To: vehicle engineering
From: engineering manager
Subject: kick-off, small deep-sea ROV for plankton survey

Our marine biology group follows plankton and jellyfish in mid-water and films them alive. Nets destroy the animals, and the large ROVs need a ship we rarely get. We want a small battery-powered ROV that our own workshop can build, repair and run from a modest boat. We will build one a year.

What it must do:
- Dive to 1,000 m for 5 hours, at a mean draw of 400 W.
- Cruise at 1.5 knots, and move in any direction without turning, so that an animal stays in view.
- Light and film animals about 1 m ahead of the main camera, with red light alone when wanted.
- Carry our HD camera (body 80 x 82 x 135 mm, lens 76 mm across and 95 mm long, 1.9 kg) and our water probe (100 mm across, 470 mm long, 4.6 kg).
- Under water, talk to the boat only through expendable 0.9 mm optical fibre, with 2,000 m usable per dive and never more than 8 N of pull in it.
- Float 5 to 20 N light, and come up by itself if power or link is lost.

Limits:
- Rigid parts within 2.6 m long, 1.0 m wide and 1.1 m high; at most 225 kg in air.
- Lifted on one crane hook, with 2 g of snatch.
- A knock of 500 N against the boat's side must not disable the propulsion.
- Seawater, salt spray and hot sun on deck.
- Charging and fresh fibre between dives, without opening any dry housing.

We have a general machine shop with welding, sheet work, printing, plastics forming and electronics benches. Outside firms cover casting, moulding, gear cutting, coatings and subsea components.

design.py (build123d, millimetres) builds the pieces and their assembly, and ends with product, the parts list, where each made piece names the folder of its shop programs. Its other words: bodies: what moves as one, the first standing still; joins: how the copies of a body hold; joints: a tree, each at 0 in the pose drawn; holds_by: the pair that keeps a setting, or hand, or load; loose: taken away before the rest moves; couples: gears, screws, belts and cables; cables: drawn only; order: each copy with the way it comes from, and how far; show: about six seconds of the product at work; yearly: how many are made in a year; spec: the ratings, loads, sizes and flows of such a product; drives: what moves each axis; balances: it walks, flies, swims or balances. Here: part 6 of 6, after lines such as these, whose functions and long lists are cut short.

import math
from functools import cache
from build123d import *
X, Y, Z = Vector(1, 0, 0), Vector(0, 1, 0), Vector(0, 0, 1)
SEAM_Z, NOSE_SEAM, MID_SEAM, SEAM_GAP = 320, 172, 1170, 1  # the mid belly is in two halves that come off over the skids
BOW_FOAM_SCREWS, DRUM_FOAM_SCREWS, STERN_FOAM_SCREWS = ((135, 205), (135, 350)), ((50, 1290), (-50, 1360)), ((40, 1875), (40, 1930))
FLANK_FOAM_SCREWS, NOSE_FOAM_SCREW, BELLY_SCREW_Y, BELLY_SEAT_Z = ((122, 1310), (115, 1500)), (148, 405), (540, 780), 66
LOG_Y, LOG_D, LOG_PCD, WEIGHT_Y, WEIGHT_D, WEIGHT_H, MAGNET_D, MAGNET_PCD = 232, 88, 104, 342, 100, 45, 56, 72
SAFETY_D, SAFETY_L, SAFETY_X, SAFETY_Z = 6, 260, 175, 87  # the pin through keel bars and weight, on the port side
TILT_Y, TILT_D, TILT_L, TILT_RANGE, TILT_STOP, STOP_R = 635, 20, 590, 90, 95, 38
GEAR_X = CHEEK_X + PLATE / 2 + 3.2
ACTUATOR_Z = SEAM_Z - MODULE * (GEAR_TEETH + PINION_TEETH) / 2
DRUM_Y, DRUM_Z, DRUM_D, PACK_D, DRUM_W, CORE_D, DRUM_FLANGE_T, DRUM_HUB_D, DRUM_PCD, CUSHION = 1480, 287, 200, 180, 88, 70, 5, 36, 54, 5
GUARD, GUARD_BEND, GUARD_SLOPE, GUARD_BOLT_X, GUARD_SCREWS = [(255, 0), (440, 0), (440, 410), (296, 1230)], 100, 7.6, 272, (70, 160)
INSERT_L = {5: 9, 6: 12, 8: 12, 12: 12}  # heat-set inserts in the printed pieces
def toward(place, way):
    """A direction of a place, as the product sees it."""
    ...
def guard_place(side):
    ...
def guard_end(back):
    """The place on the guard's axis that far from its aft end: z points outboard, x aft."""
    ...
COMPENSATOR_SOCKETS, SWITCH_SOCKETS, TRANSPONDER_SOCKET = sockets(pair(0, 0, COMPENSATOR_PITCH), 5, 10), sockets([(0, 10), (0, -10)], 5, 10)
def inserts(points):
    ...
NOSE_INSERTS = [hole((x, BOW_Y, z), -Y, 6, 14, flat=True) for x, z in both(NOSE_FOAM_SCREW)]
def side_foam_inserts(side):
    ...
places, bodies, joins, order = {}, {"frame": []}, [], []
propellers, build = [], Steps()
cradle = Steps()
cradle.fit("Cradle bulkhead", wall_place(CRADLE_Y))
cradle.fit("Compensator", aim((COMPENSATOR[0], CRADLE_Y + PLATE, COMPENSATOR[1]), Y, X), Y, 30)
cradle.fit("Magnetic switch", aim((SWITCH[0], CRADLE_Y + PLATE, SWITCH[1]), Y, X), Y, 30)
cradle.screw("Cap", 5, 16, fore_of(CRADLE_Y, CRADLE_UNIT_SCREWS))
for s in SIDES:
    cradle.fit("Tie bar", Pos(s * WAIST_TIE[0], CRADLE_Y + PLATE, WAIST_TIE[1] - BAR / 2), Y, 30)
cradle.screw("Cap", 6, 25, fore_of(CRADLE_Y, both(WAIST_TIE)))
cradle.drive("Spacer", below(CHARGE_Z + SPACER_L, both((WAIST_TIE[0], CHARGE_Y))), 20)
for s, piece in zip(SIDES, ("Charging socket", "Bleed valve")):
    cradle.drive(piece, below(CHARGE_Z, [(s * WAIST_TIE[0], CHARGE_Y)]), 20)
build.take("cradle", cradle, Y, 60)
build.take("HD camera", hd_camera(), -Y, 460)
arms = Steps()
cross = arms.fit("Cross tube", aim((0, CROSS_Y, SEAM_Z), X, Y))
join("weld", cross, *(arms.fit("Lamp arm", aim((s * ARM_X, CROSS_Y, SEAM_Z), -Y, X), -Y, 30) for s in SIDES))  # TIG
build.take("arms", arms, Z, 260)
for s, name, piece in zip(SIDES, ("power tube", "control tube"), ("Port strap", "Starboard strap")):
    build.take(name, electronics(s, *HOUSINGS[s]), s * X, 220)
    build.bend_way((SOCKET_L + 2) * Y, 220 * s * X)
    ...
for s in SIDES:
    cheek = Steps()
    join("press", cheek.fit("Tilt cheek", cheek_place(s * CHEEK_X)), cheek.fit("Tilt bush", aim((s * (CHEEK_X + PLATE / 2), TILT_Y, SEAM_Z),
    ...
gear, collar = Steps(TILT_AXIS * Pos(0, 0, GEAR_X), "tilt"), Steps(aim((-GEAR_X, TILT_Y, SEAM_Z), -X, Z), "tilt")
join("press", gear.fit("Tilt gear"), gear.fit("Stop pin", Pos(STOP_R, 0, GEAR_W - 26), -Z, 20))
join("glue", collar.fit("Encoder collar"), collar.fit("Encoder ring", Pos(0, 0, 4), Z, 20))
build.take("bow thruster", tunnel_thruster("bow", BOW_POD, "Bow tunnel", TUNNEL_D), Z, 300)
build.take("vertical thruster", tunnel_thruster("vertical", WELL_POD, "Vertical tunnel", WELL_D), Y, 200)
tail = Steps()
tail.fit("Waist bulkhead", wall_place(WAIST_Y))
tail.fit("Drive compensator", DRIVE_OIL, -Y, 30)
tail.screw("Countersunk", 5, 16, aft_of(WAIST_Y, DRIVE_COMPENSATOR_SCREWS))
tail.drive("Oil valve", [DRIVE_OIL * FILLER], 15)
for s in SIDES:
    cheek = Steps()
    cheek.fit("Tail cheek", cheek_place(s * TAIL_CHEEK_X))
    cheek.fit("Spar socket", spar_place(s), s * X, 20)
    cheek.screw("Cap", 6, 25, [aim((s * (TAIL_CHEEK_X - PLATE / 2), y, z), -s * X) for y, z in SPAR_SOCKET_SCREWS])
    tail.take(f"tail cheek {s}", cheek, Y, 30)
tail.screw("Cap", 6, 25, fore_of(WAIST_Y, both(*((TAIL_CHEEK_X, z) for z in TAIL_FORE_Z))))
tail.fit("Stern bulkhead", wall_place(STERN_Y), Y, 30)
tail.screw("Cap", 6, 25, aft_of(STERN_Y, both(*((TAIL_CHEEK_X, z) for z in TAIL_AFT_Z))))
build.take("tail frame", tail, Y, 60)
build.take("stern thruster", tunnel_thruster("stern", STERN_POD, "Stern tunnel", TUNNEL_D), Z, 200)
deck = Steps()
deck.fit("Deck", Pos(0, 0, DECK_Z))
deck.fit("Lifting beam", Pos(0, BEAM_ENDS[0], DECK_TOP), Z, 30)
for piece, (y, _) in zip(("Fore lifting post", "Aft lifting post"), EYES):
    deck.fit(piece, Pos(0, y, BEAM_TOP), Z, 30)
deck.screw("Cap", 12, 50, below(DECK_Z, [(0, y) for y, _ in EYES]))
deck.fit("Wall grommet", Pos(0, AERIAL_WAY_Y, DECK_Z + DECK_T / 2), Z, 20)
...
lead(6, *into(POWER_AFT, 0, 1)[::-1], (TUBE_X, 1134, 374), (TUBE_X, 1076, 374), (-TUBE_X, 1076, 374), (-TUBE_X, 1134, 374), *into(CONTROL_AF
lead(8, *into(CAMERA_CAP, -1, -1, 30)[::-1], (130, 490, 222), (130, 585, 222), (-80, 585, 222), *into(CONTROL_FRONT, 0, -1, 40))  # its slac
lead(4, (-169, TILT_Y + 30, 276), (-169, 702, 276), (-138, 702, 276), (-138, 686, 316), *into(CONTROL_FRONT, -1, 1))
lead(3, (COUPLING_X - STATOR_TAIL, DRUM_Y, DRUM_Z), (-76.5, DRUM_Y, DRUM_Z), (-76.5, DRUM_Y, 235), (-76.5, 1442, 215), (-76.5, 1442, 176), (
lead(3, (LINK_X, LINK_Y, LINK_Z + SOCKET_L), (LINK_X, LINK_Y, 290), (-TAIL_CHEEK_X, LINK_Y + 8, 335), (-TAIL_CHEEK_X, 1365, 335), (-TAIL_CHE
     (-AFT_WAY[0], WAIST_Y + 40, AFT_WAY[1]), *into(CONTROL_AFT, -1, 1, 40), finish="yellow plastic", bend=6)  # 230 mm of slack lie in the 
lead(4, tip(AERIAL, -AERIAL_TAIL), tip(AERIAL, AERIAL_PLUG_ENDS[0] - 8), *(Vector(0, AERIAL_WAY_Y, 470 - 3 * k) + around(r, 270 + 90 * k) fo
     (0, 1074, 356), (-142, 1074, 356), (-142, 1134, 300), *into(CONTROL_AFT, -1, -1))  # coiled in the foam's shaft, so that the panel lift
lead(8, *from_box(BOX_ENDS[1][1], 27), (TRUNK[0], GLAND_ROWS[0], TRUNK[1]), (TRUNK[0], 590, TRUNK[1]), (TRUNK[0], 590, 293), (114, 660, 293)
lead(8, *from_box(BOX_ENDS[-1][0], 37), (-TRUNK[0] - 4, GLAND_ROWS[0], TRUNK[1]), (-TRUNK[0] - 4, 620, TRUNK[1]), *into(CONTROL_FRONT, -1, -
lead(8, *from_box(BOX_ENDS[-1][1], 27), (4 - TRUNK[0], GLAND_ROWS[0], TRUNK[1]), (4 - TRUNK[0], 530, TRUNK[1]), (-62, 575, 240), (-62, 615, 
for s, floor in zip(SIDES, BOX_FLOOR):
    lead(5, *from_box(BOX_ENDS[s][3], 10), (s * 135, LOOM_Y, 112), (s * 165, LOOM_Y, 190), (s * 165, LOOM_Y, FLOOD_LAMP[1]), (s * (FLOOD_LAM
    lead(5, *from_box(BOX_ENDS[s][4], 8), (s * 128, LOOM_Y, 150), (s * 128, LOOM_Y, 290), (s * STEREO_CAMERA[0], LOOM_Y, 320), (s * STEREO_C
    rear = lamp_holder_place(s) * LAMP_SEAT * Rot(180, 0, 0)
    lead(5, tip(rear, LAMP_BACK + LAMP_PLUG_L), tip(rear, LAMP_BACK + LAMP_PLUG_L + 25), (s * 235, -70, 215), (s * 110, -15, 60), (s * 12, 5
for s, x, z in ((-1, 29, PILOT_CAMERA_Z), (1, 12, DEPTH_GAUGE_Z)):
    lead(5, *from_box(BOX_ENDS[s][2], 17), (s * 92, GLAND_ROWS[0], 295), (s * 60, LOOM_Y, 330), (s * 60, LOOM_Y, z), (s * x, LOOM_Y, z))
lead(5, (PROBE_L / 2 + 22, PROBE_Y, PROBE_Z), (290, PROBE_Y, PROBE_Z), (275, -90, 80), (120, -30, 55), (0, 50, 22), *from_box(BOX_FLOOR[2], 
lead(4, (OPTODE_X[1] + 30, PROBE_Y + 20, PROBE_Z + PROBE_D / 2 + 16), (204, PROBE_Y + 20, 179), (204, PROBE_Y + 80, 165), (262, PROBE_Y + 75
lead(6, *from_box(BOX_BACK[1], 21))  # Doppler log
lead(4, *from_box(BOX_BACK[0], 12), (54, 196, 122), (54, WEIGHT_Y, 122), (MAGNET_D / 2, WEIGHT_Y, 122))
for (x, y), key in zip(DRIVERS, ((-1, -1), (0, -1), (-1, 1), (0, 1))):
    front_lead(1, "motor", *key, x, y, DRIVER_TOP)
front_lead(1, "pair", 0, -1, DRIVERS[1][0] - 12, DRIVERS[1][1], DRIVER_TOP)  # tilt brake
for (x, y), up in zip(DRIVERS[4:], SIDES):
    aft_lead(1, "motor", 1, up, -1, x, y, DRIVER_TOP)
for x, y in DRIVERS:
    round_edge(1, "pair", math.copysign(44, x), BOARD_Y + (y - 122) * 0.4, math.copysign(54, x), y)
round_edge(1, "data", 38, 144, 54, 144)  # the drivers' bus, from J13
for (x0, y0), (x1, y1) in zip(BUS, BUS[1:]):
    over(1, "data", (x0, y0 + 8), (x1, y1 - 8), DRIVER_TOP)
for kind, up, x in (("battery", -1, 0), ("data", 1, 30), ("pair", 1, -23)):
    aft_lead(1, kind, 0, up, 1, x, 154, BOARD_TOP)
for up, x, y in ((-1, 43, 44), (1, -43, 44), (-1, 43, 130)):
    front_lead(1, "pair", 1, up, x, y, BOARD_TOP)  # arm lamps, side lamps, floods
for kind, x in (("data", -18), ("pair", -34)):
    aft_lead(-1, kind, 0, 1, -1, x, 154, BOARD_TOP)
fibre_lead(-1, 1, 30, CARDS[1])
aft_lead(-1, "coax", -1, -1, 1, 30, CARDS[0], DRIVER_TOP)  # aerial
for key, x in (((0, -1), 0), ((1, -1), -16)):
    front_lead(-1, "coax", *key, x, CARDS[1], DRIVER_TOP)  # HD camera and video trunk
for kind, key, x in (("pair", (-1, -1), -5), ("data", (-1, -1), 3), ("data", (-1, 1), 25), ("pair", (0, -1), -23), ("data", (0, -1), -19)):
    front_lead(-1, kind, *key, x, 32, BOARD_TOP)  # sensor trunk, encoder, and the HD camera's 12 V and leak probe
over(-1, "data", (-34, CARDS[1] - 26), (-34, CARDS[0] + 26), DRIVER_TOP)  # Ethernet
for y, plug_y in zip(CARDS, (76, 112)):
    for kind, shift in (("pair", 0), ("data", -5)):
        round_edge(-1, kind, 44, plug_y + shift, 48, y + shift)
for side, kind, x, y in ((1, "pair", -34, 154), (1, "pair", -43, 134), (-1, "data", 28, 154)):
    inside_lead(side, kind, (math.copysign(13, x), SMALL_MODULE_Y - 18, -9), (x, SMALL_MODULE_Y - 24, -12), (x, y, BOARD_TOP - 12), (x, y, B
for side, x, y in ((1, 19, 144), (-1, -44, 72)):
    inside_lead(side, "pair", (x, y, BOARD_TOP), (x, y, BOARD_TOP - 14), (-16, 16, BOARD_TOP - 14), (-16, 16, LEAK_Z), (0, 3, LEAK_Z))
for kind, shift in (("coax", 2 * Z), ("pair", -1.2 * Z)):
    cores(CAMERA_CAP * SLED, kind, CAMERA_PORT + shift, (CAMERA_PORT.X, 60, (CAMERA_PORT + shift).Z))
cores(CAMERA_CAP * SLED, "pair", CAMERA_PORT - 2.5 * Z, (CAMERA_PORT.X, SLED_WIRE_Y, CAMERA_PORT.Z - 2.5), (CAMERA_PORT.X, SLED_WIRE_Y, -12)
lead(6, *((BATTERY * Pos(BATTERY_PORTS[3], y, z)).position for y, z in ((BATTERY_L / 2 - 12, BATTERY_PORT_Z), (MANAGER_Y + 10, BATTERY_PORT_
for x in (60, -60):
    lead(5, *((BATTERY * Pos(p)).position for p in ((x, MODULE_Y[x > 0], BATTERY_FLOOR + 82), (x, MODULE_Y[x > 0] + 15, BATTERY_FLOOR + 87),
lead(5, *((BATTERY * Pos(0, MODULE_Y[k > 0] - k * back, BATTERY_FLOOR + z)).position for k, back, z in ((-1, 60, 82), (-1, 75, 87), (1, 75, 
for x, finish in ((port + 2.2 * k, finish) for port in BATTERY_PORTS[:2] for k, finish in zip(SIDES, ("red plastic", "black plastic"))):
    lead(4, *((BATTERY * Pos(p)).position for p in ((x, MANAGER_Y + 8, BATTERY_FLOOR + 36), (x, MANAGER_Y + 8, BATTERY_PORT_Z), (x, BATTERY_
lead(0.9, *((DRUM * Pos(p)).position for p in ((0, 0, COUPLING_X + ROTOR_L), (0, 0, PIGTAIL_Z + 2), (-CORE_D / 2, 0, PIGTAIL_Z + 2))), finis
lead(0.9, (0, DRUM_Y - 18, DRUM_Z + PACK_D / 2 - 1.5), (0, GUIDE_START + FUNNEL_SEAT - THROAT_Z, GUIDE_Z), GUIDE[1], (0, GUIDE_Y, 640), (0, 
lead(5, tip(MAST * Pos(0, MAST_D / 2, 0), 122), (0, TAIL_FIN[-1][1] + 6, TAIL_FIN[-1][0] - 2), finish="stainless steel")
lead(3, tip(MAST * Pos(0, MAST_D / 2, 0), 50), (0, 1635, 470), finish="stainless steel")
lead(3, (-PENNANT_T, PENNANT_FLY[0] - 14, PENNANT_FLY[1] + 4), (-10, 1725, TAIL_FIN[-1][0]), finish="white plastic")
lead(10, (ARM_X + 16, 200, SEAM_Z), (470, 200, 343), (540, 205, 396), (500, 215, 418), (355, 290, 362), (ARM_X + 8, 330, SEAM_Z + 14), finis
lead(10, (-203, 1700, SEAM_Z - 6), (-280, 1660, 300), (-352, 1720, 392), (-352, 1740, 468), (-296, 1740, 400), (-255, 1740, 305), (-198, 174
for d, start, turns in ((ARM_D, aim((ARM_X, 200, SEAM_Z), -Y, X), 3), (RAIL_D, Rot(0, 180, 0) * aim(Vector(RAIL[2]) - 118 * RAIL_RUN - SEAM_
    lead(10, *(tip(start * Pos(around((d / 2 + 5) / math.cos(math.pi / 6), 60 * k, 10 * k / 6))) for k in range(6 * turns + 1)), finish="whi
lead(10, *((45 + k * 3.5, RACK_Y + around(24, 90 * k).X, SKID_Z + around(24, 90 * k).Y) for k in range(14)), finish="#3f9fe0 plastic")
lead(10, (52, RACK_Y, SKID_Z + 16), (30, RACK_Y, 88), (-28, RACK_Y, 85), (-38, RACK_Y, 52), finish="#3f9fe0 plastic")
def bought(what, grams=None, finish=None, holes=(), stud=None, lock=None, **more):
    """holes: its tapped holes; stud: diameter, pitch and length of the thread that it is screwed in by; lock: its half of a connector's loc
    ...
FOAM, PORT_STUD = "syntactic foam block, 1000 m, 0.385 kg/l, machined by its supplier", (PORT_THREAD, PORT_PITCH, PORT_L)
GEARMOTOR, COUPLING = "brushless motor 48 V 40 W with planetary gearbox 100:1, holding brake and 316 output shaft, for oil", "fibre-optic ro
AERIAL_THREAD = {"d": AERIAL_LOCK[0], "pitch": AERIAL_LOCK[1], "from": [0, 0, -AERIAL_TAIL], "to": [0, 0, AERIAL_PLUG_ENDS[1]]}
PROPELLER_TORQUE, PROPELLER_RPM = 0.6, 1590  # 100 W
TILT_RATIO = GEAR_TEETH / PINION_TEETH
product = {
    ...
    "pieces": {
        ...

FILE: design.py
        "Optode": bought("oxygen optode 26 x 140 with feet, 12 V", 160, "#8f9a3a plastic"),

        "Transponder": bought("acoustic transponder with its own cells, 1000 m", 380, "black plastic", TRANSPONDER_SOCKET),
        "Beacon": bought("flasher and satellite beacon with its own cells, 1000 m", 180, "#f0503c plastic", stud=(8, 1.25, 13)),
        "Aerial": bought("pressure-proof radio aerial, M12 stud with coaxial socket", 85, "white plastic", threads=[{"male": True, "d": 12, "pitch": 1.75, "from": [0, 0, 0], "to": [0, 0, -INSERT_L[12]]}, {"male": True, **AERIAL_THREAD}]),
        "Aerial plug": bought("moulded subsea coaxial plug 14 with locking sleeve M10 x 1, 1000 m", 8, "black rubber", threads=[{"male": False, **AERIAL_THREAD}]),
        "Fibre winding": bought("wound pack of optical fibre 0.9 mm, 2.3 km", 1750, "white plastic"),
        "Coupling bush": bought("rubber bush for a 12 mm shaft in a 16 mm bore, 12 long", 1, "black rubber", material="rubber NBR"),
        "Coupling stator": bought(COUPLING, 35, "stainless steel"),
        "Coupling rotor": bought(COUPLING, 12, "stainless steel"),
        # The shop has no syntactic foam: the blocks are bought machined to these shapes, with their inserts
        "Fore foam": bought(FOAM, 10400, "black paint"),
        "Mid foam": bought(FOAM, 6070, "yellow plastic"),
        "Aft foam": bought(FOAM, 4410, "yellow plastic"),
        "Port bow foam": bought(FOAM, 3260, "yellow plastic", inserts(BOW_FOAM_SCREWS)),
        "Starboard bow foam": bought(FOAM, 3260, "yellow plastic", inserts((-x, y) for x, y in BOW_FOAM_SCREWS)),
        "Nose foam": bought(FOAM, 1750, "black paint", NOSE_INSERTS),
        "Belly foam": bought(FOAM, 2230, "yellow plastic"),
        "Port battery foam": bought(FOAM, 1020, "yellow plastic", side_foam_inserts(1)),
        "Starboard battery foam": bought(FOAM, 1020, "yellow plastic", side_foam_inserts(-1)),
        "Port flank foam": bought(FOAM, 950, "yellow plastic", inserts(FLANK_FOAM_SCREWS)),
        "Starboard flank foam": bought(FOAM, 950, "yellow plastic", inserts((-x, y) for x, y in FLANK_FOAM_SCREWS)),
        "Drum foam": bought(FOAM, 1750, "yellow plastic", inserts(DRUM_FOAM_SCREWS)),
        "Stern foam": bought(FOAM, 1240, "yellow plastic", inserts(STERN_FOAM_SCREWS)),
    },
    "bodies": bodies,
    "joins": joins,
    "joints": [
        {"name": "tilt", "type": "hinge", "on": "frame", "moves": "tilt", "at": [0, TILT_Y, SEAM_Z], "axis": [1, 0, 0], "range": [-TILT_RANGE, TILT_RANGE]},  # the stop pin meets the cheek at TILT_STOP
        {"name": "tilt pinion", "type": "hinge", "on": "frame", "moves": "pinion", "at": [GEAR_X, TILT_Y, ACTUATOR_Z], "axis": [1, 0, 0]},
        *({"name": p["name"], "type": "hinge", "on": p["on"], "moves": p["moves"], "at": list(p["place"].position), "axis": list(toward(p["place"], Z))} for p in propellers),
        {"name": "fibre drum", "type": "hinge", "on": "frame", "moves": "drum", "at": [0, DRUM_Y, DRUM_Z], "axis": [1, 0, 0], "holds_by": ["Drag plunger-1", "Drum flange-1"]},  # the fibre draws it round against the drag
        {"name": "safety pin", "type": "slide", "on": "frame", "moves": "safety pin", "at": [SAFETY_X, WEIGHT_Y, SAFETY_Z], "axis": [1, 0, 0], "range": [0, SAFETY_L + 10], "loose": True},
    ],
    "couples": [{"follows": "tilt pinion", "drive": "tilt", "ratio": -TILT_RATIO, "between": ["Tilt pinion-1", "Tilt gear-1"]}],
    "drives": [{"joint": "tilt", "by": ["Tilt gearmotor-1", "Tilt output-1"], "rated": 10, "peak": 15, "speed": 30, "brake": True},
               *({"joint": p["name"], "by": p["by"], "rated": PROPELLER_TORQUE, "peak": 2 * PROPELLER_TORQUE, "speed": 6 * PROPELLER_RPM} for p in propellers)],
    "balances": True,
    "cables": cables,
    "order": order,
    "show": [
        {"move": {"port propeller": -720, "starboard propeller": 720, "fibre drum": -120}, "seconds": 1.2, "steady": True},
        {"move": {"tilt": 90, "port propeller": -1440, "starboard propeller": 1440, "vertical propeller": -720, "fibre drum": -200}, "seconds": 1.5},
        {"light": True, "move": {"bow propeller": 720, "stern propeller": -720, "port propeller": -1800, "starboard propeller": 1800}, "seconds": 1, "steady": True},
        {"move": {"tilt": -90, "port propeller": -2700, "starboard propeller": 2700, "vertical propeller": 360, "fibre drum": -300}, "seconds": 2},
        {"move": {"tilt": 0, "port propeller": -3240, "starboard propeller": 3240, "fibre drum": -360}, "seconds": 1},
    ],
    "spec": {"grams": 200000, "volts": 48, "watts": 400, "run_hours": 5,  # the mean draw of a dive; the eyes share a lift at 2 g
             "loads": [*({"on": eye, "newtons": 2000, "way": [0, 0, 1]} for eye in ("Eye bolt-1", "Eye bolt-2")), *({"on": duct, "newtons": 80, "way": [0, -1, 0]} for duct in ("Duct-1", "Duct-2")),
                       {"on": "Thruster guard-1", "newtons": 500, "way": [0, 0, -1], "at": list((guard_place(1) * guard_end(sum(GUARD_SCREWS) / 2)).position)}]},
}
